Contract sprayers treat orchards, terraces and wet fields that a tractor can't enter. They need a battery-powered crop-spraying quadcopter that one person can unload, fill and fly. They own the machines and repair them between jobs, so parts that get knocked must come off with hand tools. The tank must lift out for rinsing with no tools.

The craft works in spray drift, dust and rain and is rinsed with a hose. Droplet size must change in flight, without changing parts. The pilot must not be able to start with an arm that isn't secure.

It takes the fleet's packs: 14 cells, 30 Ah, 250 × 126 × 210 mm, 10.2 kg, with a groove down each end and an eight-blade socket in the base.

The maker assembles light farm machinery, about eight craft a day, with hand tools. It has no composites shop.

| Item | Target or limit |
|---|---|
| Spray liquid | 30 L, 30 kg |
| Mass with pack, tank empty | 40 kg |
| Supply | 51.8 V |
| Full thrust the structure must carry | 350 N at each rotor |
| Hover, full tank, 80% of charge | at least 7 min |
| Spray flow | at least 14 L/min in all |
| Swath | 4 to 8 m |
| Footprint, rotors turning | 3.2 × 3.2 m |
| Van floor, craft ready to carry | 2.2 × 0.85 m |
| Making ready to fly | one person, no tools |
| Volume | 2,000 a year |
| Works cost without pack | 4,500 euros |

The designer's answer:

**What 30 litres asks of the craft**

1. **Load cases.** I estimate 43.7 kg with the pack, so take-off is 73.7 kg, or 723 N. Four rotors at 350 N give 1,400 N, 1.9 times the weight. Full thrust sizes the arms and hinges. A landing at twice the weight on two feet, 723 N each, sizes the legs.

2. **Rotor size.** Hover power falls as the rotor grows. Each rotor is 2 × (41 + 581) = 1,244 mm across. At 181 N each, with a figure of merit of 0.7 and 87% electrical efficiency assumed, hover takes about 9.3 kW, or 180 A. Then 24 Ah lasts 8.0 min. Rotors of 1.0 m would cut that to 6.4 min. Rotors of 1.4 m would overlap, as the front and rear hubs stand about 1.39 m apart.

3. **Rotor drive.** Hover needs about 10.5 N m at 1,830 rpm; the direct-drive outrunner is rated at 11. Full thrust needs about 20.3 N m at 2,550 rpm, against a peak of 22. A gearbox would add a wearing part. Two 6002 bearings carry the 15 mm shaft.

**Getting 2.7 m of rotors onto a van floor**

4. **Two arm planes.** Arms must fold. In one plane, the front and rear arms would want the same space beside the body. Setting one pair outside the other adds a controller's width, 75 mm a side, and takes the folded width from 0.72 to 0.87 m. So the front arm plane lies 106 mm above the rear one at the hinges, and sloping side beams join them. All four fold in beside the beams, the front arms high and the rear arms low, each into a sprung clip.

5. **Corners shared front to rear.** The rear corner is the front one given a half turn. One bracket casting serves both left corners, its mirror both right ones, and one arm root serves all four. That makes 8,000 brackets a year from two dies. Milling them from solid would strain the cost aim.

6. **Hinge.** Thrust puts 350 × 0.652 = 228 N m on the pivot. Ears 68 mm apart at their middles turn that into 3.4 kN each. An 8 mm pin then sees 3,400 / 50 = 68 MPa in shear. The middles of ear and root wall lie 9 mm apart, so bending reaches 3,400 × 9 / 50 = 610 MPa, and the pin must be hardened.

7. **Latch.** A threaded collar would hold, but can be left half tight. I use a hand lever that swings a stud 8° past centre and presses the root's heel on the bracket. A hook locks the shut lever. A proximity switch sees the stud only past centre, and the flight controller won't arm without all four.

8. **Arm tubes.** These are bought carbon tubes, 50 × 46 mm. At the socket's mouth the moment is 350 × 0.552 = 193 N m, and 193,000 / 3,480 gives 56 MPa. Aluminium of that size would weigh 0.53 kg each against 0.30 kg. Mass decides for carbon here; cost keeps the body frame in extruded 6061.

9. **Blades.** A blade pulls about 3.5 kN at full thrust. A 12 × 12 mm bronze bush lowers the bearing pressure on its nylon to 24 MPa. Blades pivot against the light friction of their washers and spin straight.

**Carrying, weighing and spreading the liquid**

10. **Tank.** Rotational moulding in HDPE suits 2,000 a year; a blow mould costs more to make. The tank rests loose on four 50 kg load cells, since a clamp would falsify the weight. Two 84 × 186 mm mouths admit a hand for cleaning. Valved couplings and a plugged cable let the tank lift out.

11. **Nozzles.** A pressure nozzle ties droplet size to flow. A spinning disc sets it by speed, so one hangs under each rear rotor, where the downwash spreads the spray. At 8 L/min and 10,000 rpm a 74 mm disc needs 0.133 × 1,047 × 0.037² = 0.19 N m, against 0.2 rated. Friction of seal and bearings comes on top, so the motor's heat at that speed has to be measured before release. At 12,000 rpm it needs 0.23, within the 0.4 peak but only for short spells.

12. **Landing gear.** Each leg is one bent 23.8 × 1.6 mm tube with two replaceable feet. A foot load of 723 N, 120 mm from the front knee, gives about 149 MPa.

**Current, hoses and water**

13. **Supply.** The pack drops between sprung guides onto a floating 600 A plug. Full thrust takes about 480 A at hover's efficiency; I allow 570 A for losses and sagging voltage. Two bus bars feed the four controllers on the arms.

14. **Through the hinge.** Leads and hoses pass a lined window in the bracket. Loose turns in each tube give 55 mm of slack, and folding takes 45.

15. **Wet electronics.** Both boards are potted in wells of their bays. The bays drain, and only sockets and terminals stand out of the potting. Covers, a skirt and a splash wall turn away spray.

**Making**

- Side and cross beams, motor mounts, controller straps: 6061 extrusions, constant in section, then drilled. The side beams are also mitred.
- Brackets, roots, latch handles, leg mounts, stator carriers, bells: die-cast A380, drafted, with bearing faces and bores finished afterwards.
- Pins, sleeves, motor shafts: turned stainless steel. Sleeves are hardened and ground.
- Hub plates: stamped and reamed. Hub spacers: turned bar.
- Battery cradle, camera bracket: laser-cut and bent 5052.
- Blades, clips, rails, guides, bumpers, nozzle bodies: moulded PA6-GF30, cored where thick.
- Covers in ASA, bays in flame-retardant PC-ABS, catches and spray discs in acetal, collars, lids and sump in PP, feet and wear bands in PA6, filler cap in TPE: all moulded.
- Legs and crossbar: 6061 tube, bent or sawn, then drilled.
- Gaskets: die-cut. Bus bars: cut from copper and tinned.
- Bought: motor windings and magnets, controllers, pumps, radars, camera, flight electronics, load cells, pack and fittings.

**Assembly and service**

1. Screw the front brackets to the side beams, slide in the rear ones, then join both sides with the cross beams.
2. Add the cradle, whose screws also hold the rear brackets, then guides, grommets, clips, rails and load cells.
3. Build the landing gear and screw it on.
4. Fit plug, bays and boards, pot the boards, then fit terminals and modules.
5. Build each arm on the bench, hang it on its sleeve, connect it and set the latch stud.
6. Fit nozzles, camera, radar and covers.
7. Drop in the complete tank, then fit propellers and pack.

A damaged arm comes off at its sleeve and latch stud, but its leads must be followed through the frame to their plugs; a front arm's power leads run back to the rear board. Bumpers, blades and nozzles come off with hand tools. So do the feet, which slide off once their leg is unbolted. A nozzle's lead must first be drawn out through its arm from the rear board. The front cover's two rear screws are reached only with the tank out.

**Check**

| Target | Verdict |
|---|---|
| 30 L | To be tested by filling |
| 40 kg | Missed: estimated 43.7 kg. Before release I ask the buyer whether that may stand, as hover still comes to 8.0 min; if not, 3.7 kg must come out of frame, castings and tank, whose strength and cost then have to be worked out |
| 51.8 V | Met by the fleet's pack, whose 250 × 126 mm fit the cradle's 252 × 128 mm |
| 350 N at each rotor | To be tested; arm tube 56 MPa, pivot pin about 610 MPa in bending; brackets, roots and frame beams have to be worked out first |
| 7 min hover | To be tested; estimate 8.0 min |
| 14 L/min | To be tested; two pumps rated at 8 L/min each, and each line takes about 1 bar |
| 4 to 8 m swath, droplet size | To be tested |
| 3.2 × 3.2 m | Met: about 2.72 × 2.63 m |
| 2.2 × 0.85 m | Met: about 1.97 × 0.72 m, blades fore and aft, handles included |
| Ready without tools | Met: hand latches, blades turned by hand, drop-in pack |
| One person makes ready | Missed as drawn: 33.5 kg to lift without the pack, where lifting guidance commonly stops at 25 kg. Before release it needs a van ramp and clip-on wheels, still to be drawn and then tried by one person, who raises only one end, about 33.5 / 2 = 17 kg; both add to the works cost |
| Knocked parts off with hand tools | Met for bumpers, blades and feet; time for a nozzle or an arm to be tested |
| Tank out without tools | To be tested: seat, couplings and plug need no tools, but the cable's plug sits low between tank and pumps, behind two hoses |
| Start blocked by an unlatched arm | To be tested |
| Rain, dust, spray drift and rinsing | To be tested |
| 2,000 a year | To be tested on the line; dies, moulds and extrusions suit it |
| 4,500 euros | Not costed; served by shared castings, extruded beams and the rotomoulded tank. Quotes and assembly times must be added up before release, ramp and wheels included |

Weak spots: the excess mass leaves only about 5% of rated motor torque in hover, and that on an assumed figure of merit. Torque and winding heat must be measured at 181 N before release; if they are too high, the craft needs a lower mass or a larger motor. The cored blade neck, at an estimated 43 to 50 MPa, needs a spin test. The sump's screws clamp plastic, so they allow only 0.3 N m.

design.py (build123d, millimetres) builds the pieces and their assembly, and ends with product, the parts list, where each made piece names the folder of its shop programs. Its other words: bodies: what moves as one, the first standing still; joins: how the copies of a body hold; joints: a tree, each at 0 in the pose drawn; stops: copies that meet at the end of a range; loops: pins that close a linkage; followers: pushed along until they touch; cables: drawn only; order: each copy with the way it comes from, and how far; show: about six seconds of the product at work; bends: pressed aside as the other moves; limbs: a latch, tab or flap that bends as part of its piece; carries: the load of its use; yearly: how many are made in a year; spec: the ratings, loads, sizes and flows of such a product; drives: what moves each axis; tools: tool points with their payload; balances: it walks, flies, swims or balances. Part 1 of 5:

FILE: design.py
"""Crop-spraying quadcopter, 30 L, with folding arms and two spinning-disc nozzles. The nose points to -y, the craft's left is +x."""
from functools import cache
from math import acos, cos, degrees, hypot, radians, sin, tan

from build123d import *


UP, DOWN, LEFT, RIGHT, AFT, FORE = (0, 0, 1), (0, 0, -1), (1, 0, 0), (-1, 0, 0), (0, 1, 0), (0, -1, 0)
SIDES = (1, -1)
CUT, COMMON = Mode.SUBTRACT, Mode.INTERSECT
WALL, DRAFT, FINE_DRAFT = 2.5, 1.5, 0.6
PIPE_THREAD = 9.728  # R 1/8, ISO 7
THREAD_PITCH = {3: 0.5, 4: 0.7, 5: 0.8, 6: 1, 8: 1.25, 10: 1.5, PIPE_THREAD: 0.907}
CLEARANCE = {3: 3.4, 4: 4.5, 5: 5.5, 6: 6.6}
GATE_PAD, BLADE_GATE_PAD = 19, 6  # a flat on a round casting or moulding, where its gate is trimmed
BOSS_D, BOSS_PILOT, SHEET_PILOT = 6, 2.3, 3.3  # for thread-forming screws 2.9 and 4.2
DEEP_PILOT = 2.5  # for a screw 2.9 in thick aluminium

# Skeleton: two parallel arm planes, pitched nose down, joined by sloping side beams
HINGE_X, HINGE_Y, MID_Z, STEP = 238, 276, 538, 53
PITCH, SLOPE, SWEEP = 8, 12, 39.5
FRONT_CANT, REAR_CANT = 8, -2.5  # each motor is rolled on its tube, and an index screw fixes the angle
ARM_LENGTH, TUBE_OFFSET = 652, 14
FOLD = 90 + SWEEP

# Centre frame
BEAM_X, BEAM_W, BEAM_H, BEAM_WALL, BEAM_LENGTH = 185, 30, 70, 2.5, 430
BEAM_INNER_WALL, BEAM_FILLET = 5, 3  # the inner wall takes the frame's twist from the tongues' screws
CROSS_H, CROSS_WEB, CROSS_FLANGE, CROSS_BEAD = 60, 3, 5, 11
CROSS_BACK, CROSS_LIP = 21, -42.5
WEB_X, WEB_T, WEB_NOSE = BEAM_X + BEAM_W / 2 - HINGE_X, 6, -63
CROSS_LENGTH = 2 * (HINGE_X + WEB_X - WEB_T)
PORTS = [(y, s * (CROSS_H - CROSS_BEAD) / 2) for y in (CROSS_BACK - CROSS_BEAD / 2, CROSS_LIP + CROSS_BEAD / 2) for s in SIDES]
TONGUE_LENGTH, TONGUE_ROW, TONGUE_RIB, TONGUE_ROOT = 84, 21, 4, 6  # the long ribs are wider from their roots to the first screws
TONGUE_SCREWS = [(4, TONGUE_ROW), (62, TONGUE_ROW), (19, -TONGUE_ROW), (76, -TONGUE_ROW)]  # along the beam from its end, and above its middle
FOLD_STOP_Y = 35
EAR_GAP, EAR_TOP, EAR_PAD = 60.2, 36, 37.7
EAR = [(-12, -62.3, 8), (4, -50, 6), (42, -4, 6)]
EAR_RIBS, EAR_RIB_W, EAR_RIB_H = [(-24, 20), (14, 14)], 3, 1.2  # where each lies, and where it ends
CABLE_WINDOW, LINER_T, LINER_LIP = (27, 37, 6), 1, 1.5
GROMMET_X, GROMMET_HOLE, CABLE_CLIP_Y, CABLE_CLIP_Z, CABLE_CLIP_T = 150, 25, (-125, 45), 16, 1.5
LEDGE_SCREW_X = (-100, 0, 100)
WEB_SCREW = (-57, 24)  # for the front bay, in the web's nose
CLIP_Y, CLIP_W, CLIP_WALL, CLIP_BRACE, CLIP_JAW, CLIP_MOUTH, CLIP_SLOT = 232, 34, 4, 3, 2.5, 47, (4, 18, 1)
JAW_X, JAW_Y, JAW_SPREAD = -15, 21.5, 4  # a jaw is free of its brace from here, and springs open so many degrees
CLIP_SCREWS = [(y, s * 9.5) for y in (-62, -102) for s in SIDES]
REST_W, REST_SCREWS, REST_CREST, REST_SLOT = 28, (29, -26), (29, 20.5), (44, 10, 3)
CELL_X, CELL_Y, CELL_H, CELL_SCREWS = 173, (-118, 18), 12, 34
KEY_X, KEY_Y = 122, 35  # a rebate in the tank's rear corners passes the rails' steps; turned round, the tank stops high on them
RAIL_PLAN = [(196, -162), (196, 52), (KEY_X + 3, 52), (KEY_X + 3, KEY_Y + 3), (148, KEY_Y + 3), (159, 27), (159, -137), (138, -158), (138, -162)]
RAIL_SCREW_X, RAIL_SCREWS = -7, (-182, 57)  # across and along the beam
RAIL_TAB_W, RAIL_TAB_T = 24, 3.5

# Arm hinge and latch
PIN_D, PIN_PLAY, SLEEVE_LENGTH, SLEEVE_HEAD = 8, 0.04, 78, (15, 2.4)  # the shank is 0.2 longer than the bracket, so that its screw doesn't pull on the ears
SLEEVE_KEY, SLEEVE_SOCKET = 4, 2.5  # a hexagon key ISO 2936 holds the sleeve while its screw is turned
WASHER_D, WASHER_T = 16, 1.6  # nylon washer M8
THRUST_WASHER, PIVOT_WASHER = (8.2, 18, 1), (4.3, 12, 1)  # bore, outside, thickness
ROOT_D, ROOT_HEAD, ROOT_SEAT, ROOT_END, ROOT_WALL, ROOT_PIN_X = 57, 38, 41, 100, 4.5, 72
HINGE_PLAY = 0.2  # between milled faces
ROOT_PAD = (EAR_GAP - HINGE_PLAY) / 2 - THRUST_WASHER[2]
TUBE_D, TUBE_BORE, GLUE_GAP = 50, 46, 0.1
LATCH_Y, HANDLE_PIVOT_X, TOGGLE = -54, 16, 15  # the long pin stands TOGGLE from the handle's pivot
STUD_LENGTH, STUD_AF, OVER_CENTRE = 75, 6, 8
STUD_SET = THREAD_PITCH[4]  # the stud stands a turn out of its pin, and is set from there until the shut handle presses the heel home
PIN_FLAT, PIN_FLAT_W = 3.5, 7.4  # a flat on each pin for the stud
LONG_PIN, SHORT_PIN, HANDLE_LENGTH = 23, 17, 146
BAND_X, BAND_W = 200, 26
SIDE_PAD_Y = -44  # two pads on the root's socket, under the handle
SAFETY_X, SAFETY_Z, SAFETY_W, SAFETY_T, SAFETY_SCREWS = 62, 9.5, 9, 1.5, (-6, -15)  # a hook that snaps through the shut handle
SAFETY_REACH, SAFETY_BARB, SAFETY_OPEN = 22, 1.7, 5.5
SENSOR_X, SENSOR_GAP, SENSOR_LENGTH = 81, 0.6, 18  # it sees the stud only in the last degree of its way past centre

# Motor, from the tube's axis upward
MOUNT_LENGTH, MOUNT_WALL, DECK_Z, DECK_W, DECK_T, LUG_Z, LUG_W, SLIT = 72, 3.5, 32, 80, 5, -41, 27, 2
MOTOR_SCREWS = [(x * 23, y * 34) for x in SIDES for y in SIDES]
CLAMP_SCREW_X, CLAMP_SCREW_Z = 26, -34
INDEX_X, INDEX_LAND, INDEX_HOLE = -12, (30, 10), 4.1  # the land's height over the axis, and its width
BUMPER_SCREW_Y, BUMPER_SCREW_Z = 13, 27
DRUM_D, GUARD_D, GUARD_Z = 96, 128, 47
WEEP_X, WEEP, WEEP_H = 36.5, (14, 5, 2), 6.5  # two slots under the stator seat drain both wells of the carrier past the mount's deck
STATOR_D, STATOR_BORE, STATOR_Z, STATOR_H = 111, 70, 58, 15
SHAFT_D, BEARING_D, BEARING_W, BEARING_Z = 15, 32, 9, (38, 67)  # bearing 6002
BELL_D, BELL_SPIGOT, BELL_Z, BELL_T = 130, 124, 82, 3.5
RAIN_D, RAIN_Z, RAIN_T, RAIN_SCREW_R = 166, 88, 2, 55
HUB_Z, HUB_T, HUB_SCREW_R, PILOT_D = 102, 4.76, 15, 10
SHAFT_HEAD = (19, 3)
BLADE_PIVOT, BLADE_FOLD, EYE_D, EYE_T = 41, (-109, 115), 40, 12.4
CORING_R, CORING_W, CORING_TOP, CORING_TURN = 13.5, 3.6, 3, 55  # grooves in the underside core the thick root out along its lines of force
NECK_CORING = [(12, 5, 50, 3.6), (4.5, 8, 52, 3.4), (-3, 8, 46, 2.2), (-10, 6, 33, 0.8)]  # across, from, to and top of each
BUSH_D, BUSH_H = 12, 12  # spreads the blade's pull, 3.5 kN at full thrust
SHOULDER_D, SHOULDER_LENGTH, SHOULDER_THREAD = 8, 25, 11  # shoulder screw ISO 7379, M6; its nut squeezes the blade's washers by 0.1 and seats
NUT_WASHER = (6.4, 12, 1.6)
HUB_GAP = EYE_T + 2 * WASHER_T
# From the blade's pivot: station, leading edge, trailing edge, pitch angle, thickness, rise
BLADE = [(8, 16, -17, 0, 12, 0), (20, 18, -20.5, 1.5, 10, 0), (36, 23, -30, 11, 7.6, 0), (56, 29, -41.5, 19, 6.1, 0), (82, 33, -49, 21, 5.7, -0.5), (120, 34, -49.5, 20.5, 5.5, -1.2),
         (175, 34, -45, 18, 5.2, -2.5), (250, 33.5, -38.5, 15.5, 4.8, -4.5), (330, 32.5, -32, 13.5, 4.3, -7), (410, 30, -25.5, 11.5, 3.9, -10), (480, 26, -21, 10, 3.5, -13),
         (540, 19, -19, 9, 3, -16), (581, 6, -19, 8, 2.2, -19)]
ESC_X, ESC_LENGTH, ESC_W, STRAP_LENGTH, ESC_EAR = -169, 138, 56, 68, 13
ESC_SCREWS = [(x * 27, y * 32.5) for x in SIDES for y in SIDES]

# Nozzle, from the tube's axis downward
KNUCKLE_Z, KNUCKLE_D, KNUCKLE_W, CHEEK_T = -82, 42, 24, 4
BRACKET_SCREWS = [(x * 12, y * 7.5) for x in SIDES for y in SIDES]
NOZZLE_Z, NOZZLE_D, FLARE_D, NOZZLE_H, STEM_D = -232, 61, 90, 84, 38
NOZZLE_FLOOR, NOZZLE_SCREW_R, NOZZLE_MOTOR_D, NOZZLE_MOTOR_SCREWS, NOZZLE_OUTLET = -50, 26.5, 35, 12.5, 21
FLARE_BOSS_R, FLARE_BOSS_Z = 38, -67.5
FEED_X, FEED_Z, VALVE_Z, VALVE_H = 50, -36, -200, 67
DISC_D, DISC_Z, DISC_SHAFT = 74, -90, 6
GASKET_T, GASKET_SQUEEZE = 2, 0.4
GASKET_SET = GASKET_T - GASKET_SQUEEZE

# Landing gear
LEG_D, LEG_WALL, LEG_BEND, FOOT_WALL, FOOT_W = 23.812, 1.6, 48, 3, 22  # tube 15/16 in
LEG_X_FRONT, LEG_X_REAR, LEG_SPLAY, LEG_LEAN, LEG_DROP = 159, 142, 8, 11, 98
SKID_Z = LEG_D / 2 + FOOT_WALL
LEG_CORNERS = [(226, -497, 147), (240, -450, SKID_Z), (239, -326, SKID_Z), (222, -192, 93), (211, 130, 93), (223, 270, SKID_Z)]
FOOT_Y = (-372, 313)
SOCKET_D, SOCKET_FLOOR, SOCKET_END, SOCKET_BOLT, SOCKET_FLANGE = 31, 11, 72, 30, 6
SOCKET_SCREWS = [(x * 27, y) for x in SIDES for y in (5, -4)]
BAR_D, BAR_WALL, TEE_DROP, TEE_REACH, TEE_SEAT, TEE_BOLT, TEE_BOSS = 19.05, 1.5, 256, 46, 16, 32, 16.5  # tube 3/4 in

# Covers and bays, in the craft's frame: three corners of each facet on the left half
NOSE_RIM, NOSE_FLOOR, TAIL_RIM, WING_RIM = 600, 528, 506, 536
NOSE_TIP, NOSE_CORNER, NOSE_SIDE = (0, -488, NOSE_RIM), (119, -454, NOSE_RIM), (197, -381, NOSE_RIM)
BROW, BROW_CORNER, BROW_SIDE = (0, -454, 667), (117, -425, 656), (192, -358, 637)
RIDGE, CROWN, FLANK = (0, -254, 707), (89, -258, 696), (198, -198, 657)
FRONT_COVER = [(NOSE_TIP, NOSE_CORNER, BROW), (NOSE_CORNER, NOSE_SIDE, BROW_CORNER), (BROW, BROW_CORNER, RIDGE), (BROW_CORNER, BROW_SIDE, CROWN),
               (BROW_SIDE, FLANK, CROWN), ((201, -381, NOSE_RIM), (201, -198, NOSE_RIM), FLANK), ((198, -198, 654), (199, -358, 631), (195, -198, 658))]
FRONT_COVER_BACK = [(0, -252), (89, -252), (176, -196), (260, -196)]
STUB_X, STUB_Y, STUB_TOP, STUB_D, STUB_BLEND = 166, -264, 711, 35, 4
NOSE_SCREWS, TAIL_SCREWS = [(106, -448), (172, -391)], [(96, 402)]
FRONT_BAY = [(NOSE_TIP, NOSE_CORNER, (0, -452, NOSE_FLOOR)), (NOSE_CORNER, NOSE_SIDE, (90, -426, NOSE_FLOOR)), ((194, -381, NOSE_RIM), (194, -290, NOSE_RIM), (174, -290, NOSE_FLOOR))]
RECESS_W, RECESS_Y, RECESS_Z, BAY_BACK, LEDGE_Y = 132, -410, 570, -318, -28
BAY_TAB_Y, BAY_TAB_W, BAY_TAB_H, BAY_TAB_T = -339, 18, 14, 3.5  # a tab on each side wall hangs the front bay on a bracket's web
TAIL_TIP, TAIL_CORNER, TAIL_SIDE = (0, 430, TAIL_RIM), (110, 410, TAIL_RIM), (200, 348, TAIL_RIM)
REAR_COVER = [((0, 255, 604), (102, 255, 604), (110, 322, 594)), ((102, 255, 602), (199, 198, 559), (199, 302, 551)), (TAIL_TIP, TAIL_CORNER, (110, 322, 594)),
              (TAIL_CORNER, TAIL_SIDE, (199, 304, 551)), ((201, 198, TAIL_RIM), (201, 348, TAIL_RIM), (199, 198, 559)), ((0, 200, 566), (199, 200, 566), (199, 180, 546)), ((199, 198, 555), (199, 302, 547), (195, 198, 561))]
REAR_COVER_BACK = [(0, 252), (156, 252), (168, 238), (168, 180), (260, 180)]
REAR_BAY = [(TAIL_TIP, TAIL_CORNER, (0, 418, 460)), (TAIL_CORNER, TAIL_SIDE, (106, 398, 460)), ((194, 348, TAIL_RIM), (194, 290, TAIL_RIM), (186, 290, 460))]
WING_SCREW = 184  # along the beam
NOTCH_W, NOTCH_AT, NOTCH_SLOPE = 188, (0, 254, 578), 45  # in the rear cover, for the hand that lifts the battery
BACK_GAP, BACK_RISE = 3, 130  # so high over its rim, a cover's leaning back wall lies this gap inside its plan
SKIRT_W, SKIRT_Z = 270, 16  # the front cover reaches down behind its cross beam
SKIRT_SCREW_X, SKIRT_SCREW_DROP, SKIRT_GRIP, SKIRT_RIB_T, SKIRT_RIB_PITCH = 80, 112, 6.2, 1.3, 6.6  # the skirt is screwed to the beam, and stands off on two ribs at each screw
SPLASH_Y, SPLASH_END, SPLASH_H, SPLASH_SCREW_X = 8, -56, 42, 110
DRAIN_D, FRONT_DRAIN, REAR_DRAIN, BEAM_DRAIN = 5, (125, -345), (108, 327), (70, 5)  # a pair in each bay and in the rear cross beam
BOSS_CORE, CHIN_VENT, CHIN_VENT_D = 3.4, (-425, 502), 7
CHIN_W, CHIN_FRONT, CHIN_BACK, CHIN_Z, CHIN_DRAFT, CHIN_SCREW = 126, -441, -348, 420, 2, (72, -372)
RADAR_Z, RADAR_SCREWS = 466, 50
FLOOR_HOLE, FLOOR_HOLE_Y = 10, -399.5  # for the leads of camera and radar
CAMERA_Y, CAMERA_Z, CAMERA_LUG, CAMERA_SHEET = -423, 540, 26, 1.52
CAMERA_SCREWS, CAMERA_PAD, CLINCH_HOLE = 12, 4, 4.2

# Electronics
BOARD_T = 1.6
POT_DEPTH, POT_GAP, POT_WALL = 6.3, 1.5, 1.6  # each board lies in a well of its bay, under so much potting
FRONT_BOARD_AT, FRONT_BOARD, FRONT_BOARD_SCREWS = (0, -359, 540), (200, 58), [(x, y * 24) for x in (-95, 0, 95) for y in SIDES]
REAR_BOARD_AT, REAR_BOARD, REAR_BOARD_SCREWS = (0, 361, 481), (190, 66), [(x * 90, y) for x in SIDES for y in (-27, 27)] + [(x * 32, 3) for x in SIDES]
BUS_LENGTH, BUS_W, BUS_T, BUS_Y, BUS_STUD_X, OUTLET_X = 160, 12, 4.76, (-25, -9), 15, (-42, 42, 68, -68)
POST_D, POST_H, POST_THREAD, PALM_T, SPRING_WASHER = 18, 14, 12, 4, (8.4, 18, 2)  # an M8 terminal on each bar, for a lug of 50 mm2
SIGNAL_SOCKETS = {"link": (28, 20), "controller": (-18, 6), "camera": (10, -14), "radar": (-10, -14),
                  "lock": (74, 21), "motor": (58, 21), "radio": (54, 7), "front cell": (88, 8), "rear cell": (88, -6)}  # from "lock" on, one on each side
POWER_SOCKETS = {"link": (36, 23), "motor": (58, 24), "lock": (72, 24), "nozzle": (80, 10)}  # one on each side; the right "link" serves the tank
MODULE_Y, MODULE_X, MODULE_SCREWS = -11, 102, 46
CONTROLLER_SCREWS = [(x * 58, y * 14) for x in SIDES for y in SIDES]
PLUG_SCREWS = [(x * 48, z) for x in SIDES for _, z in PORTS[:2]]
BATTERY, BATTERY_Y, BATTERY_Z, PLUG_Z, PLUG_Y = (250, 126, 210), 182, 327, 498, 222
CRADLE_T, CRADLE_R, CRADLE_W, CRADLE_LIP, CRADLE_KNEES, CRADLE_TOP = 2.66, 3, 116, 24, (88, 124), 216
GUIDE_W, GUIDE_H, GUIDE_PLAY, GUIDE_LEAD, GUIDE_SCREWS = 36, 7.5, 0.5, 22, (18, 48, 78)  # a rail on each side runs in a groove of the pack
DOG_Z, DOG_W, DOG_H, DOG_GRIP = 182, 14, 18, 3.5  # a ramped dog in the pack's right groove snaps into the rail's window

# Cables and their lanes
BATTERY_LEAD_D, POWER_D, LINK_D, SIGNAL_D = 13, 6, 5, 3
MAIN_HOSE_D, MAIN_HOSE_BORE = 10, 7.5  # the whole line takes about 1 bar at 8 L/min
LANE_Y, SLACK_Y, LANE_W = -5, -23, 7.5
ARM_LANES = {"signal": 15.3, "plus": 10.7, "minus": 4.6, "lock": 0, "hose": -6.6, "nozzle": -14.2}  # above the tube's axis
COIL_X, COIL_R, COIL_PITCH, COIL_TURNS, COIL_SPREAD = 120, 17.5, 160, 2, 4.5  # loose turns in the tube pay out 55 mm, and folding takes 45; the spread is in degrees to a mm of lane
ESC_ENTRIES = {"signal": (-14, 4, 11), "plus": (0, 7, 4), "minus": (14, 12, 0)}  # along the tube from the controller's middle, and where the lead turns up
BEAM_LANES = {"link": ((4, 6.5), 6.8, (-4, 6)), "plus": ((-4.8, 4), 0.5, (3.5, 3)), "minus": ((-6.7, -3.5), -6.2, (3.5, -3.5))}  # in the rear seal, on the beam, in the front seal
HOSE_LANE = (2.5, -1)  # ahead of the rear seal
RISER_H, RISER_BEND, RISER_TURN, RISER_REACH, COUPLING_LENGTH = 98, 70, 7, 72, 66  # the tank's hoses end in couplings behind it, where a hand reaches them

# Tank, in the craft's frame
TANK_WALL, TANK_R, TANK_BLEND, TANK_SEAT, TANK_FLOOR, SUMP_Y = 3.5, 8, 5, 632, 285, -35
TANK_TOP = [((0, -226, TANK_SEAT), (188, -152, TANK_SEAT), (188, 60, TANK_SEAT)), ((0, -226, TANK_SEAT), (87, -226, TANK_SEAT), (87, -226, 706)),
            ((0, -226, 706), (87, -226, 706), (87, -192, 740)), ((87, -226, TANK_SEAT), (87, -226, 706), (186, -154, 672)), ((87, -226, 706), (186, -154, 674), (178, -132, 708)),
            ((186, -154, TANK_SEAT), (186, -154, 672), (189, 20, 672)), ((186, -154, 674), (189, 20, 674), (178, -132, 708)), ((50, -190, 746), (178, -132, 713), (50, 20, 749)),
            ((0, 99, TANK_SEAT), (120, 99, TANK_SEAT), (120, 95, 720)), ((189, 20, TANK_SEAT), (189, 20, 700), (160, 99, 700)), ((50, 20, 749), (178, 20, 715), (50, 99, 744))]
TANK_HIPS = [((0, -18, 638), (208, -18, 638), (208, 80, 638)), ((0, -20, 638), (208, -20, 638), (208, -18, 690)), ((208, -18, 638), (208, 80, 638), (206, 80, 676)),
             ((208, -18, 690), (208, 80, 678), (175, 30, 706)), ((0, -18, 708), (170, -18, 708), (170, 80, 702)), ((208, 80, 638), (208, 80, 676), (140, 107, 676)),
             ((0, 107, 638), (140, 107, 638), (140, 107, 676)), ((0, 107, 672), (140, 107, 672), (140, 80, 698))]
TANK_BELLY = [((0, -215, 670), (157, -135, 670), (157, 25, 670)), ((0, -215, 670), (77, -215, 670), (77, -215, 400)), ((77, -215, 670), (77, -215, 400), (157, -135, 400)),
              ((157, -135, 670), (157, -135, 400), (157, 25, 400)), ((157, 25, 670), (157, 25, 400), (92, 90, 500)), ((0, 90, 670), (92, 90, 670), (92, 90, 480)),
              ((0, -215, 420), (77, -215, 420), (72, -100, TANK_FLOOR)), ((157, -135, 388), (157, 25, 388), (74, 34, TANK_FLOOR)), ((0, 90, 500), (92, 90, 500), (72, 34, TANK_FLOOR)),
              ((0, -100, TANK_FLOOR), (72, -100, TANK_FLOOR), (72, 34, TANK_FLOOR))]
VALLEY_Z, VALLEY_W = 730, 70
NECK_X, NECK_Y, NECK_Z, NECK_TILT, NECK, MOUTH = 106, -44, 767, 12, (128, 230, 34), (84, 186, 16)
COLLAR_SCREWS = [(x * 50, y) for x in SIDES for y in (-80, 0, 80)]
COLLAR, COLLAR_H, COLLAR_RIM, COLLAR_RIBS = (144, 250, 38), 17, 8, (-75, -25, 25, 75)
LID_GASKET_T, LID_GASKET_W = 3, 6.3  # stretched round a lip of the collar
LID, LID_Z, LID_H, GROOVE, GROOVE_X, GROOVE_DEPTH = (146, 252, 39), 19, 13, (35, 190, 5), 26, 10
LID_PIN_D, LID_HINGE_Y, CATCH_Y, CATCH_Z, CATCH_W, LIP_Z = 3, 133, -132, 25, 40, 9
CATCH_BEAD, CATCH_BEAD_Y, LID_PRESSED = 0.6, 2.7, -0.15  # the bead lies in a notch of the lip: to free it, the lid is pressed down on its gasket by this angle
LID_OPEN, CATCH_OPEN = 222, 24  # the open lid lies on the rear cover
FILLER_D, FILLER_H, CAP_D, CAP_TURN, CAP_TAB = 78, 7, 100, -35, (32, 18, 11)  # the tab's width, reach and rise
OUTLET_D, SUMP_T, BOWL_H = 84, 3, 20
STAND_OFF, NECK_GASKET_T, SUMP_BOSS_D = 3, 4.5, 12  # the necks' inserts and the sump's bosses stand out, and set each gasket's squeeze
SUMP_GASKET = (88, 4)  # an O-ring of 50 Shore: 500 N squeeze it by a quarter
SUMP_SCREWS = [polar(55, 22.5 + 45 * k) for k in range(8)] + [(s * 54, 52) for s in SIDES]  # round the O-ring, and two for the pumps' shelf
PUMP_X, PUMP_Y, PUMP_D, PUMP_SCREW, BARB_X, PORT_Z = 46, 112, 46, (20, 22), 20, -34
METER_X, METER_SCREWS, HUB_BOX_Y, HUB_BOX_SCREWS = 7.5, 28, 83, 24
ALTIMETER_Y, ALTIMETER_SCREWS = -88, 40


# ---------------------------------------------------------------- places

def seat(x=0.0, y=0.0, z=0.0, up=UP):
    """A place on a face, its z out of the face: for a hole, and for the screw that goes in."""
    return Location(Plane((x, y, z), z_dir=up))


def polar(radius, angle):
    return radius * cos(radians(angle)), radius * sin(radians(angle))


def spot(place, x=0.0, y=0.0, z=0.0):
    return (place * Pos(x, y, z)).position


def way(place, x=0.0, y=0.0, z=0.0):
    return (spot(place, x, y, z) - place.position).normalized()


def within(frame, place):
    return frame.inverse() * place


def each(frames, places):
    return [frame * place for frame in frames for place in places]


NOSE = Pos(0, -HINGE_Y, MID_Z + STEP) * Rot(PITCH, 0, 0)
TAIL = Pos(0, HINGE_Y, MID_Z - STEP) * Rot(PITCH, 0, 0) * Rot(0, 0, 180)
BEAMS = [Pos(s * BEAM_X, 0, MID_Z) * Rot(-SLOPE, 0, 0) for s in SIDES]
ARMS = ("front right", "front left", "rear left", "rear right")
SPIN = (1, -1, 1, -1)  # counter-clockwise from above; these corners are the others turned over
CORNERS = [end * Rot(0, 90 + 90 * spin, 0) * Pos(HINGE_X, 0, 0) for end, spin in zip((NOSE, NOSE, TAIL, TAIL), SPIN)]
UPRIGHT = [Rot(90 + 90 * spin, 0, 0) for spin in SPIN]
ROOTS = [corner * Rot(0, 0, -SWEEP) for corner in CORNERS]
TUBES = [root * Pos(0, -TUBE_OFFSET, 0) * up for root, up in zip(ROOTS, UPRIGHT)]
MOTORS = [tube * Pos(ARM_LENGTH, 0, 0) * Rot(spin * cant, 0, 0) for tube, spin, cant in zip(TUBES, SPIN, (FRONT_CANT, FRONT_CANT, REAR_CANT, REAR_CANT))]
ROTORS = [motor * Rot(0, 0, 90) for motor in MOTORS]
BLADES = each(ROTORS, [Rot(0, 0, turn) * Pos(BLADE_PIVOT, 0, HUB_Z + HUB_T + HUB_GAP / 2) for turn in (0, 180)])
ESCS = each(MOTORS, [Pos(ESC_X, 0, 0)])
HANDLES = each(ROOTS, [Pos(HANDLE_PIVOT_X, LATCH_Y, 0)])
STUD = Pos(HANDLE_PIVOT_X, LATCH_Y, 0) * Rot(0, 0, -OVER_CENTRE / 2) * Pos(TOGGLE, 0, 0) * Rot(0, 0, OVER_CENTRE)
LONG_PIN_X, LONG_PIN_Y, _ = STUD.position
STUDS = each(ROOTS, [STUD])
STUD_START = PIN_FLAT + STUD_SET
STUD_SPAN = STUD_START + STUD_LENGTH + PIN_FLAT


def latch_swing(fold):
    """How far the stud has swung on the arm when the arm is folded by this angle."""
    pivot = Vector(HANDLE_PIVOT_X, LATCH_Y)
    lever, to_pivot = (spot(STUD, STUD_SPAN) - pivot).length, within(Rot(0, 0, fold) * STUD, Pos(pivot)).position
    corner = degrees(acos((STUD_SPAN ** 2 + to_pivot.length ** 2 - lever ** 2) / (2 * STUD_SPAN * to_pivot.length)))
    return round((to_pivot.get_signed_angle(Vector(LEFT), Vector(UP)) - corner) % 360, 2)


LATCH_SWING = latch_swing(FOLD)
SAFETY = Pos(SAFETY_X, SIDE_PAD_Y, 0) * Rot(-DRAFT, 0, 0) * Pos(0, 0, SAFETY_Z)
SAFETIES = each(ROOTS, [SAFETY])
PIVOTS = [place * up for root, handle, up in zip(ROOTS, HANDLES, UPRIGHT) for place in (root, handle)]
NOZZLES = each(MOTORS[2:], [Pos(0, 0, NOZZLE_Z)])
KNUCKLES = [motor * seat(z=KNUCKLE_Z, up=(0, -spin, 0)) for motor, spin in zip(MOTORS[2:], SPIN[2:])]
CLIPS = [end * Pos(s * (HINGE_X + TUBE_OFFSET), CLIP_Y, 0) * Location(Plane((0, 0, 0), (s, 0, 0), (0, -s * up, 0))) for end, up in ((NOSE, 1), (TAIL, -1)) for s in SIDES]
RESTS = [Pos(s * (BEAM_X + BEAM_W / 2), 0, MID_Z) * Rot(PITCH, 0, 0) * Location(Plane((0, 0, 0), (s, 0, 0), (0, -s, 0))) for s in SIDES]
CABLE_CLIPS = [beam * Location(Plane((-s * BEAM_W / 2, y, CABLE_CLIP_Z), DOWN, (-s, 0, 0))) for beam, s in zip(BEAMS, SIDES) for y in CABLE_CLIP_Y]
CELLS = [Pos(s * CELL_X, y, TANK_SEAT - CELL_H) for s in SIDES for y in CELL_Y]
NECKS = [Pos(s * NECK_X, NECK_Y, NECK_Z) * Rot(0, s * NECK_TILT, 0) for s in SIDES]
COLLARS = each(NECKS, [Pos(0, 0, STAND_OFF)])
SUMP = Pos(0, SUMP_Y, TANK_FLOOR - STAND_OFF)
PUMPS = [SUMP * Pos(s * PUMP_X, PUMP_Y, -SUMP_T) for s in SIDES]
RISERS = [SUMP * Pos(s * METER_X, PUMP_Y) * Rot(0, 0, 90 - s * (90 - RISER_TURN)) for s in SIDES]
COUPLING = Pos(0, 0, RISER_H) * Rot(0, RISER_BEND, 0) * Pos(0, 0, RISER_REACH)
COUPLINGS = each(RISERS, [COUPLING])
CRADLE = Pos(0, BATTERY_Y, BATTERY_Z)
BOARDS = [Pos(FRONT_BOARD_AT), Pos(REAR_BOARD_AT)]
SKIRT = Pos(0, FRONT_COVER_BACK[0][1] - BACK_GAP, NOSE_RIM + BACK_RISE) * Rot(DRAFT, 0, 0)
CAMERA = Pos(0, CAMERA_Y, CAMERA_Z)
FLOOR_SEAL = Pos(0, FLOOR_HOLE_Y, NOSE_FLOOR + WALL)
RADAR = Pos(0, CHIN_FRONT + (NOSE_FLOOR - RADAR_Z) * tan(radians(CHIN_DRAFT)), RADAR_Z) * Rot(90 + CHIN_DRAFT, 0, 0)
MODULES = [Pos(x, MODULE_Y, CROSS_H / 2) for x in (0, MODULE_X, -MODULE_X)]
ANTENNAS = [Pos(s * STUB_X, PORTS[0][0], CROSS_H / 2) for s in SIDES]
TONGUE = within(CORNERS[1], BEAMS[0] * Pos(0, -BEAM_LENGTH / 2, 0))
SHOULDER_Y = TONGUE.position.Y


def leg_tilt(side):
    """From a leg mount's flange to its socket, which opens downward."""
    return Rot(-LEG_LEAN, 0, 0) * Rot(0, -side * LEG_SPLAY, 0)


LEG_HANDS = (1, -1, -1, 1)  # front left, rear left, front right, rear right
FLANGES = [end * Pos(s * x, 0, -CROSS_H / 2) for (end, x), s in zip(((NOSE, LEG_X_FRONT), (TAIL, LEG_X_REAR)) * 2, LEG_HANDS)]
SOCKETS = [flange * leg_tilt(s) for flange, s in zip(FLANGES, LEG_HANDS)]
TEE_AT = spot(SOCKETS[1], z=-TEE_DROP)
TEES = [Location(Plane(spot(socket, z=-TEE_DROP), (-s, 0, 0), Vector(-s, 0, 0).cross(way(socket, z=1)))) for socket, s in zip(SOCKETS[1::2], SIDES)]
TEE_LEG = way(within(TEES[0], SOCKETS[1]), z=1)
BAR, BAR_LENGTH = Pos(-TEE_AT.X, 0, 0) * TEES[0], 2 * (TEE_AT.X - TEE_SEAT)
LEG_PATH = [spot(SOCKETS[0], z=-SOCKET_FLOOR), spot(SOCKETS[0], z=-LEG_DROP), *map(Vector, LEG_CORNERS),
            spot(SOCKETS[1], z=(SKID_Z - SOCKETS[1].position.Z) / way(SOCKETS[1], z=1).Z), spot(SOCKETS[1], z=-SOCKET_FLOOR)]


def foot_place(side, a, b, y):
    at, along = a + (b - a) * ((y - a.Y) / (b.Y - a.Y)), b - a
    return Location(Plane((side * at.X, at.Y, at.Z), UP, (side * along.X, along.Y, 0)))


FEET = [foot_place(s, LEG_PATH[k], LEG_PATH[k + 1], y) for s in SIDES for k, y in zip((3, 7), FOOT_Y)]

# Seats of the screws that two pieces share
BEAM_SEATS = [beam * seat(-s * BEAM_W / 2, end * (along - BEAM_LENGTH / 2), end * z, (-s, 0, 0)) for end in SIDES for beam, s in zip(BEAMS, SIDES) for along, z in TONGUE_SCREWS]
SENSOR_SEAT = seat(SENSOR_X, SIDE_PAD_Y, 0, FORE)
SENSOR_FACE = SIDE_PAD_Y - spot(STUD, SENSOR_X - LONG_PIN_X, STUD_AF / 2).Y - SENSOR_GAP
SAFETY_SEATS = [seat(x, -SAFETY_T, 0, FORE) for x in SAFETY_SCREWS]
CLIP_FOOT = WEB_X - TUBE_OFFSET
CLIP_SEATS = [seat(CLIP_FOOT + CLIP_WALL, y, z, LEFT) for y, z in CLIP_SCREWS]
REST_SEATS = [seat(CLIP_WALL, y, 0, LEFT) for y in REST_SCREWS]
RAIL_SEATS = [beam * Pos(s * RAIL_SCREW_X, y, BEAM_H / 2 + RAIL_TAB_T) for beam, s in zip(BEAMS, SIDES) for y in RAIL_SCREWS]
WING_SEATS = each(BEAMS, [Pos(0, WING_SCREW, BEAM_H / 2 + WALL)])
CELL_SEATS = [Pos(0, s * CELL_SCREWS / 2, 3) for s in SIDES]
LEDGE_SEATS = [seat(x, PORTS[2][0], -CROSS_H / 2 - WALL, DOWN) for x in LEDGE_SCREW_X]
BAY_TAB_SEATS = [NOSE * seat(s * (CROSS_LENGTH / 2 - BAY_TAB_T), *WEB_SCREW, (-s, 0, 0)) for s in SIDES]
SOCKET_SEATS = [seat(x, y, -SOCKET_FLANGE, DOWN) for x, y in SOCKET_SCREWS]
SOCKET_BOLT_SEAT = seat(0, -SOCKET_D / 2 - 2, -SOCKET_BOLT, FORE)
TEE_SEATS = [Pos(x, 0, TEE_BOSS) for x in (0, TEE_BOLT)]
MODULE_SEATS = [MODULES[0] * Pos(x, y, 3) for x, y in CONTROLLER_SCREWS] + each(MODULES[1:], [Pos(s * MODULE_SCREWS / 2, 0, 3) for s in SIDES])
SPLASH_SEATS = [Pos(s * SPLASH_SCREW_X, PORTS[0][0], CROSS_H / 2 + WALL) for s in SIDES]
PLUG_SEATS = [seat(x, CROSS_BACK + 3, z, AFT) for x, z in PLUG_SCREWS]
NOSE_SEATS = [Pos(s * x, y, NOSE_RIM + WALL) for x, y in NOSE_SCREWS for s in SIDES]
SKIRT_SEATS = [SKIRT * seat(s * SKIRT_SCREW_X, 0, -SKIRT_SCREW_DROP, AFT) for s in SIDES]
TAIL_SEATS = [Pos(s * x, y, TAIL_RIM + WALL) for x, y in TAIL_SCREWS for s in SIDES]
CHIN_SEATS = [seat(s * CHIN_SCREW[0], CHIN_SCREW[1], NOSE_FLOOR - WALL, DOWN) for s in SIDES]
CAMERA_SEATS = [Pos(s * CAMERA_SCREWS / 2, CAMERA_Y, RECESS_Z + CAMERA_PAD) for s in SIDES]
RADAR_SEATS = [seat(s * RADAR_SCREWS / 2, 0, -WALL, DOWN) for s in SIDES]
MOTOR_SEATS = [seat(x, y, DECK_Z - DECK_T, DOWN) for x, y in MOTOR_SCREWS]
CLAMP_SEATS = [seat(s * CLAMP_SCREW_X, LUG_W / 2, CLAMP_SCREW_Z, AFT) for s in SIDES]
INDEX_SEAT = seat(INDEX_X, INDEX_LAND[0], 0, AFT)
BUMPER_SEATS = [seat(MOUNT_LENGTH / 2 + WALL, s * BUMPER_SCREW_Y, BUMPER_SCREW_Z, LEFT) for s in SIDES]
BRACKET_SEATS = [seat(x, y, LUG_Z - CHEEK_T, DOWN) for x, y in BRACKET_SCREWS]
RAIN_SEATS = [Pos(*polar(RAIN_SCREW_R, 45 + 90 * k), RAIN_Z + RAIN_T) for k in range(4)]
HUB_SCREWS = [polar(HUB_SCREW_R, 45 + 90 * k) for k in range(4)]
STALK_SEATS = [Pos(*polar(NOZZLE_SCREW_R, 45 + 90 * k), GASKET_SET + 3) for k in range(4)]
NOZZLE_MOTOR_SEATS = [seat(s * NOZZLE_MOTOR_SCREWS, 0, NOZZLE_FLOOR - WALL, DOWN) for s in SIDES]
PUMP_SEATS = [Pos(s * PUMP_SCREW[0], -PUMP_SCREW[1], SUMP_T) for s in SIDES]
METER_SEATS = [Pos(0, PUMP_Y + s * METER_SCREWS / 2) for s in SIDES]
HUB_BOX_SEATS = [seat(s * HUB_BOX_SCREWS / 2, HUB_BOX_Y, -SUMP_T, DOWN) for s in SIDES]
ALTIMETER_SEATS = [Pos(s * ALTIMETER_SCREWS / 2, ALTIMETER_Y, 0) for s in SIDES]


# ---------------------------------------------------------------- features

def outline(corners, plane=Plane.XY):
    """A sketch through corners (x, y) or (x, y, radius)."""
    with BuildSketch(plane) as sketch:
        Polygon(*[c[:2] for c in corners], align=None)
        for x, y, radius in (c for c in corners if len(c) > 2):
            fillet(sketch.vertices().sort_by_distance((x, y, 0))[0], radius)
    return sketch.sketch


def both_sides(half):
    """The corners of an outline that is alike left and right."""
    return [*half, *[(-c[0], *c[1:]) for c in reversed(half) if c[0]]]


def panel(place, width, length, radius=0.0, inset=0.0):
    """A sketch of a rectangle with round corners."""
    with BuildSketch(Plane(place)) as sketch:
        if radius > inset and radius:
            RectangleRounded(width - 2 * inset, length - 2 * inset, radius - inset)
        else:
            Rectangle(width - 2 * inset, length - 2 * inset)
    return sketch.sketch


def raised(sketch, height, draft=0.0, mode=Mode.ADD):
    """Extrudes a sketch, backward if the height is negative; with draft it narrows on its way."""
    for face in sketch.faces():
        extrude(face if height > 0 else -face, abs(height), taper=draft, mode=mode)


def block(x0, x1, y0, y1, z0, z1, place=Location(), mode=Mode.ADD):
    with Locations(place * Pos((x0 + x1) / 2, (y0 + y1) / 2, (z0 + z1) / 2)):
        Box(abs(x1 - x0), abs(y1 - y0), abs(z1 - z0), mode=mode)


def peg(places, d, height, draft=0.0, mode=Mode.ADD):
    """Round pegs of diameter d at their places, backward if the height is negative."""
    places = places if isinstance(places, list) else [places]
    with Locations(*[place * Rot(0 if height > 0 else 180, 0, 0) * Pos(0, 0, abs(height) / 2) for place in places]):
        if draft:
            Cone(d / 2, d / 2 - abs(height) * tan(radians(draft)), abs(height), mode=mode)
        else:
            Cylinder(d / 2, abs(height), mode=mode)


def turned(profile, place=Location(), mode=Mode.ADD):
    """Revolves corners (radius, z) about the place's z."""
    revolve(outline(profile, Plane(place * Location(Plane.XZ))), Axis(place.position, way(place, z=1)), mode=mode)


def hole(place, d, depth, under=0.0, **more):
    """A drilled hole that starts `under` below a seat; the drill's point comes on top of its depth."""
    return dict(at=tuple(spot(place, z=-under)), along=tuple(way(place, z=-1)), d=d, depth=depth, **more)


def tapped(place, size, depth, under=0.0, run_out=3.5):
    return hole(place, round(size - THREAD_PITCH[size] + 0.01, 1), depth + run_out * THREAD_PITCH[size], under, tap=size, tap_depth=depth)


def reamed(place, d, depth):
    return hole(place, round(d - 0.2, 1), depth, ream=d)


def drill(holes):
    for h in holes:
        r, deep = h.get("ream", h["d"]) / 2, h["depth"]
        mouth = [(h["tap"] / 2, 0), (h["tap"] / 2, -h["tap_depth"]), (r, -h["tap_depth"])] if "tap" in h else [(r, 0)]
        if "countersink" in h:
            mouth = [(h["countersink"] / 2, 0), (mouth[0][0], mouth[0][0] - h["countersink"] / 2), *mouth[1:]]
        turned([(0, 0), *mouth, (r, -deep), (0, -deep - 0.6 * r)], seat(*h["at"], up=-Vector(h["along"])), CUT)


def screw_bosses(tops, height, pilot=8.0):
    """Moulded bosses that reach down from their top faces, with cored pilot holes."""
    peg(tops, BOSS_D, -height, -FINE_DRAFT)
    peg(tops, BOSS_PILOT, -pilot, mode=CUT)


def faceted(facets, inset=0.0):
    """A convex body, alike left and right, whose faces lie `inset` inside the facets."""
    corners = [Vector(c) for facet in facets for c in facet]
    middle = Vector(0, sum(c.Y for c in corners), sum(c.Z for c in corners)) / len(corners)
    with BuildPart() as body:
        with Locations(middle):
            Box(700, 700, 700)
        for a, b, c in (map(Vector, facet) for facet in facets):
            out = (b - a).cross(c - a).normalized()
            out *= 1 if out.dot(a - middle) > 0 else -1
            for s in SIDES if abs(out.X) > 1e-6 else (1,):
                split(bisect_by=Plane((s * a.X, a.Y, a.Z), z_dir=(s * out.X, out.Y, out.Z)).offset(-inset), keep=Keep.BOTTOM)
    return body.part


def bent_strip(line, thickness, radius):
    """The corners of a strip that is bent along a middle line."""
    points, faces = [Vector(p) for p in line], {1: [], -1: []}
    runs = [(b - a).normalized() for a, b in zip(points, points[1:])]
    for point, before, after in zip(points, [runs[0], *runs], [*runs, runs[-1]]):
        across, turn = Vector(UP).cross(before + after) / (1 + before.dot(after)), before.cross(after).Z
        for s in SIDES:
            corner = point + across * (s * thickness / 2)
            faces[s].append((corner.X, corner.Y, radius + thickness * (s * turn < 0))[:3 if abs(turn) > 1e-6 else 2])
    return faces[1] + faces[-1][::-1]


def mirrored(shape, plane):
    with BuildPart() as part:
        add(shape)
        mirror(about=plane, mode=Mode.REPLACE)
    return part.part


# ---------------------------------------------------------------- centre frame

BEAM_SECTION = both_sides([(BEAM_W / 2, -BEAM_H / 2, 2), (BEAM_W / 2, BEAM_H / 2, 2)])


def beam_hollow(side):
    inner, outer, top = side * (BEAM_INNER_WALL - BEAM_W / 2), side * (BEAM_W / 2 - BEAM_WALL), side * (BEAM_H / 2 - BEAM_WALL)
    return [(outer, -top, 0.5), (outer, top, 0.5), (inner, top, BEAM_FILLET), (inner, -top, BEAM_FILLET)]


def side_beam_holes(side):
    def own(seats):
        return [within(BEAMS[side < 0], s) for s in seats if s.position.X * side > 0]
    return ([hole(s, CLEARANCE[6], 6) for s in own(BEAM_SEATS)]
            + [hole(s, SHEET_PILOT, 6, CLIP_WALL) for s in own(each(CLIPS, CLIP_SEATS) + each(RESTS, REST_SEATS))]
            + [hole(s, BOSS_PILOT, 6, under) for seats, under in ((RAIL_SEATS, RAIL_TAB_T), (WING_SEATS, WALL)) for s in own(seats)]
            + [hole(s, DEEP_PILOT, 6) for s in own(CABLE_CLIPS)])


def side_beam(side):
    with BuildPart() as part:
        extrude(outline(BEAM_SECTION, Plane.XZ), BEAM_LENGTH, both=True)
        extrude(outline(beam_hollow(side), Plane.XZ), BEAM_LENGTH, both=True, mode=CUT)
        for end in SIDES:
            split(bisect_by=Plane((0, end * BEAM_LENGTH / 2, 0), z_dir=(0, *polar(end, PITCH + SLOPE))), keep=Keep.BOTTOM)
        drill(side_beam_holes(side))
    return part.part


def make_left_beam():
    return side_beam(1)


def make_right_beam():
    return side_beam(-1)


def cross_section():
    """A channel that opens toward its bay, with a bead in each corner for the end screws."""
    top, bead, flange = CROSS_H / 2, CROSS_H / 2 - CROSS_BEAD, CROSS_H / 2 - CROSS_FLANGE
    upper = [(CROSS_BACK, top, 1), (CROSS_LIP, top, 1), (CROSS_LIP, bead, 2), (CROSS_LIP + CROSS_BEAD, bead, 3), (CROSS_LIP + CROSS_BEAD, flange, 2),
             (CROSS_BACK - CROSS_BEAD, flange, 2), (CROSS_BACK - CROSS_BEAD, bead, 3), (CROSS_BACK - CROSS_WEB, bead, 2)]
    return upper + [(y, -z, r) for y, z, r in reversed(upper)]


def cross_beam_holes(leg_x):
    return ([tapped(seat(s * CROSS_LENGTH / 2, y, z, (s, 0, 0)), 5, 16) for s in SIDES for y, z in PORTS]
            + [hole(seat(s * GROMMET_X, CROSS_BACK, 0, AFT), GROMMET_HOLE, 12) for s in SIDES]
            + [tapped(Pos(s * leg_x, 0, -CROSS_H / 2) * p, 4, 8, SOCKET_FLANGE) for s in SIDES for p in SOCKET_SEATS]
            + [tapped(p, 4, 13, WALL) for p in LEDGE_SEATS])


FRONT_BEAM_HOLES = (cross_beam_holes(LEG_X_FRONT) + [tapped(p, 3, 7, 3) for p in MODULE_SEATS] + [tapped(p, 4, 7) for p in ANTENNAS]
                    + [tapped(within(NOSE, p), 4, 7, SKIRT_GRIP, 2) for p in SKIRT_SEATS])
REAR_BEAM_HOLES = (cross_beam_holes(LEG_X_REAR) + [tapped(p, 4, 8.1, 3, 1.6) for p in PLUG_SEATS]
                   + [hole(seat(s * BUS_STUD_X, CROSS_BACK, 0, AFT), GROMMET_HOLE, 12) for s in SIDES] + [tapped(p, 3, 7, WALL) for p in SPLASH_SEATS]
                   + [hole(seat(x, y, -CROSS_H / 2, DOWN), DRAIN_D, CROSS_FLANGE + 2) for x, y in both_sides([BEAM_DRAIN])])


def cross_beam(holes):
    with BuildPart() as part:
        extrude(outline(cross_section(), Plane.YZ), CROSS_LENGTH / 2, both=True)
        drill(holes)
    return part.part


def make_front_cross_beam():
    return cross_beam(FRONT_BEAM_HOLES)


def make_rear_cross_beam():
    return cross_beam(REAR_BEAM_HOLES)


BRACKET_PARTING = WEB_X - WEB_T / 2
WINDOW = Plane.YZ.offset(BRACKET_PARTING).location * Pos(0.5, 0)
HANDLE_PIVOT = spot(Rot(0, 0, -SWEEP), HANDLE_PIVOT_X, LATCH_Y)
BRACKET_PINS = [(0, 0), (HANDLE_PIVOT.X, HANDLE_PIVOT.Y)]
TONGUE_BOSSES = [TONGUE * seat(BEAM_INNER_WALL - BEAM_W / 2, along, z, RIGHT) for along, z in TONGUE_SCREWS]
BRACKET_HOLES = ([dict(reamed(Pos(x, y, EAR_PAD), PIN_D, 2 * EAR_PAD + 4), countersink=PIN_D + 0.8) for x, y in BRACKET_PINS]
                 + [hole(seat(WEB_X - WEB_T, y, z, RIGHT), CLEARANCE[5], WEB_T + 2.5) for y, z in PORTS] + [tapped(p, 6, 15.5) for p in TONGUE_BOSSES]
                 + [tapped(seat(WEB_X - WEB_T, *WEB_SCREW, RIGHT), 4, WEB_T + 2)])

@cache
def bracket_casting():
    """Web, two ears and the ribbed tongue for the side beam, with stock between the ears and on the pads. Drawn along x."""
    parting, low = Plane.YZ.offset(BRACKET_PARTING), TONGUE.position.Z - BEAM_H / 2 / cos(radians(PITCH + SLOPE))
    depth, rib, start = BEAM_W - WEB_T / 2, 3.5, CROSS_BACK + 1
    thick = depth - BEAM_INNER_WALL
    with BuildPart() as part:
        web = outline([(WEB_NOSE, -EAR_TOP), (start, -EAR_TOP), (SHOULDER_Y, low), (SHOULDER_Y, EAR_TOP), (WEB_NOSE, EAR_TOP)], parting)
        raised(web, WEB_T / 2, FINE_DRAFT)
        raised(web, -WEB_T / 2, FINE_DRAFT)
        raised(outline([(start, -EAR_TOP), (SHOULDER_Y, low), (SHOULDER_Y, EAR_TOP), (start, EAR_TOP)], parting), -depth, FINE_DRAFT)
        pocket = [(start + rib, rib - EAR_TOP - 1, 3), (SHOULDER_Y - rib, low + rib + 2, 3), (SHOULDER_Y - rib, EAR_TOP - rib, 3), (start + rib, EAR_TOP - rib, 3)]
        half, skew = BEAM_H / 2 - BEAM_WALL - 0.25, tan(radians(PITCH + SLOPE))
        tongue = [(half * skew - 2, -half), (TONGUE_LENGTH, -half, 8), (TONGUE_LENGTH, half, 8), (-half * skew - 2, half)]
        raised(outline(tongue, Plane(TONGUE * Location(Plane.YZ)).offset(BRACKET_PARTING - TONGUE.position.X)), -4, 3)
        peg(TONGUE_BOSSES[::2], 15, 3.5 - thick, -1)
        peg(TONGUE_BOSSES[1::2], 12, 3.5 - thick, -1)
        raised(outline(pocket, parting.offset(-depth)), depth - 1, DRAFT, CUT)
        crest, (_, far_top, near_low, far_low) = Plane(TONGUE * Location(Plane.YZ)).offset(BEAM_INNER_WALL - BEAM_W / 2), TONGUE_SCREWS
        roots = [((start + rib - 1 - SHOULDER_Y) / cos(radians(PITCH + SLOPE)) - s * TONGUE_ROW * skew, s * TONGUE_ROW) for s in SIDES]
        for line in ((roots[0], far_top), (roots[1], far_low), (near_low, far_top), (far_top, far_low)):
            raised(outline(bent_strip(line, TONGUE_RIB, 1), crest), thick - 0.5, -1)
        for line in zip(roots, TONGUE_SCREWS[::2]):
            raised(outline(bent_strip(line, TONGUE_ROOT, 1), crest), thick - 0.5, -1)
        for corner, turn in ((near_low, 22), (far_top, 202)):  # fills the diagonal's sharp corners
            raised(panel(crest.location * Pos(*corner) * Rot(0, 0, turn) * Pos(6, 0), 10, 6), thick - 0.5, -1)
        peg(TONGUE_BOSSES, 4.6, -13, 2, CUT)
        peg(each(TONGUE_BOSSES, [Pos(0, 0, -thick)]), 7, 5, 3, CUT)
        with BuildPart():
            extrude(outline([(BRACKET_PARTING, WEB_NOSE + 0.2), *EAR, (WEB_X, SHOULDER_Y - 1), (BRACKET_PARTING, SHOULDER_Y - 0.5)]), EAR_TOP, both=True)
            raised(panel(parting.location, 200, 2 * EAR_TOP), 90, FINE_DRAFT, COMMON)
            for x, y in BRACKET_PINS:
                reach = x - BRACKET_PARTING + 9
                with BuildPart():
                    extrude(outline([(BRACKET_PARTING, y - 8.4), (x + 9, y - 7.7, 7), (x + 9, y + 7.7, 7), (BRACKET_PARTING, y + 8.4)]), EAR_PAD + 2, both=True)
                    raised(panel(parting.location, 200, 2 * (EAR_PAD + 0.25 + reach * tan(radians(FINE_DRAFT)))), reach + 1, FINE_DRAFT, COMMON)
            for y, end in EAR_RIBS:
                raised(panel(parting.location * Pos(y, 0), EAR_RIB_W, 2 * (EAR_TOP + EAR_RIB_H)), end - BRACKET_PARTING, FINE_DRAFT)
            raised(panel(Plane.YZ.offset(45).location, 200, EAR_GAP - 0.4), WEB_X - 45, FINE_DRAFT, CUT)
        raised(panel(Plane.YZ.offset(TUBE_OFFSET - ROOT_D / 2).location * Pos(FOLD_STOP_Y, 0), 5, 18, 1.5), WEB_X - TUBE_OFFSET + ROOT_D / 2 - 1, -DRAFT)  # the folded arm stops here
        for s in SIDES:
            raised(panel(WINDOW, *CABLE_WINDOW), s * WEB_T / 2, -3, CUT)
    return part.part


@cache
def make_left_bracket():
    with BuildPart() as part:
        add(bracket_casting())
        for s in SIDES:
            block(WEB_X, 60, -80, 80, s * EAR_GAP / 4, s * EAR_GAP / 2, mode=CUT)
            block(WEB_X, 60, -80, 14, s * EAR_PAD, s * (EAR_PAD + 5), mode=CUT)
        drill(BRACKET_HOLES)
    return part.part


def make_right_bracket():
    return mirrored(make_left_bracket(), Plane.XY)


CLIP_HOLES = [hole(p, CLEARANCE[4], 7) for p in CLIP_SEATS]


def clip_slot(side):
    with BuildPart() as part:
        raised(panel(Pos(17.5, side * (TUBE_D / 2 + 8), 0) * Rot(side * 90, 0, 0), *CLIP_SLOT), 10, DRAFT)
    return part.part


def arm_clip_moulding():
    """A sprung C on a braced foot, with a rib that carries its pull past the screws; the folded tube lies along z."""
    r, foot, half, nip = TUBE_D / 2, CLIP_FOOT + CLIP_WALL / 2, CLIP_W / 2, 90 - degrees(acos(CLIP_MOUTH / TUBE_D))
    jaw = [polar(r + CLIP_JAW / 2 + 0.1, nip + 11), polar(r + CLIP_JAW / 2 + 0.1, nip - 1), (23, r + 5)]
    braces = [[(foot + 0.5, 8), (-22.5, 14)], [(foot + 0.5, -14), (-22.6, -14)], [(foot + 0.5, -50), (-18, -20)]]
    with BuildPart() as part:
        turned([(r, 0), (r + CLIP_JAW, 0), (r + CLIP_JAW - 0.2, half), (r + 0.2, half)])
        extrude(outline([(0, 0), polar(2 * r, nip + 8), (3 * r, 0), polar(2 * r, -nip - 8)]), half, mode=CUT)
        raised(outline(bent_strip([(foot, -112), (foot, 11)], CLIP_WALL, 1)), half, FINE_DRAFT)
        for wall, lines in ((CLIP_JAW, (jaw, [(x, -y) for x, y in jaw])), (CLIP_BRACE, braces)):
            for line in lines:
                raised(outline(bent_strip(line, wall, 1)), half, FINE_DRAFT)
        raised(outline([(foot, -110), (foot + 6, -110), (-18, -20), (-22.6, -14), (foot, -14)]), CLIP_BRACE / 2, DRAFT)
        mirror(about=Plane.XY)
        add([clip_slot(side) for side in SIDES], mode=CUT)
    return part.part


def drilled(blank, holes):
    with BuildPart() as part:
        add(blank)
        drill(holes)
    return part.part


def make_arm_clip():
    return drilled(arm_clip_moulding(), CLIP_HOLES)


REST_HOLES = [hole(p, CLEARANCE[4], 7) for p in REST_SEATS]


def rest_slot():
    with BuildPart() as part:
        raised(panel(Pos(74, 25, 0) * Rot(90, 0, 0), *REST_SLOT), 50, FINE_DRAFT)
    return part.part


def blade_rest_moulding():
    """A slotted ramp on a brace: as the rear arm folds, its blade slides up it and lies on the crest."""
    foot = CLIP_WALL / 2
    strips = [(CLIP_WALL, [(foot, -34), (foot, 35)]), (CLIP_WALL + 0.5, [(foot, 15), REST_CREST, (103, -16)]), (CLIP_BRACE, [(foot + 0.3, -12), (44, 13)])]
    with BuildPart() as part:
        for thickness, line in strips:
            raised(outline(bent_strip(line, thickness, 12)), REST_W / 2, FINE_DRAFT)
        mirror(about=Plane.XY)
        add(rest_slot(), mode=CUT)
    return part.part


def make_blade_rest():
    return drilled(blade_rest_moulding(), REST_HOLES)


BEAM_TOP = Plane(BEAMS[0] * Pos(0, 0, BEAM_H / 2))
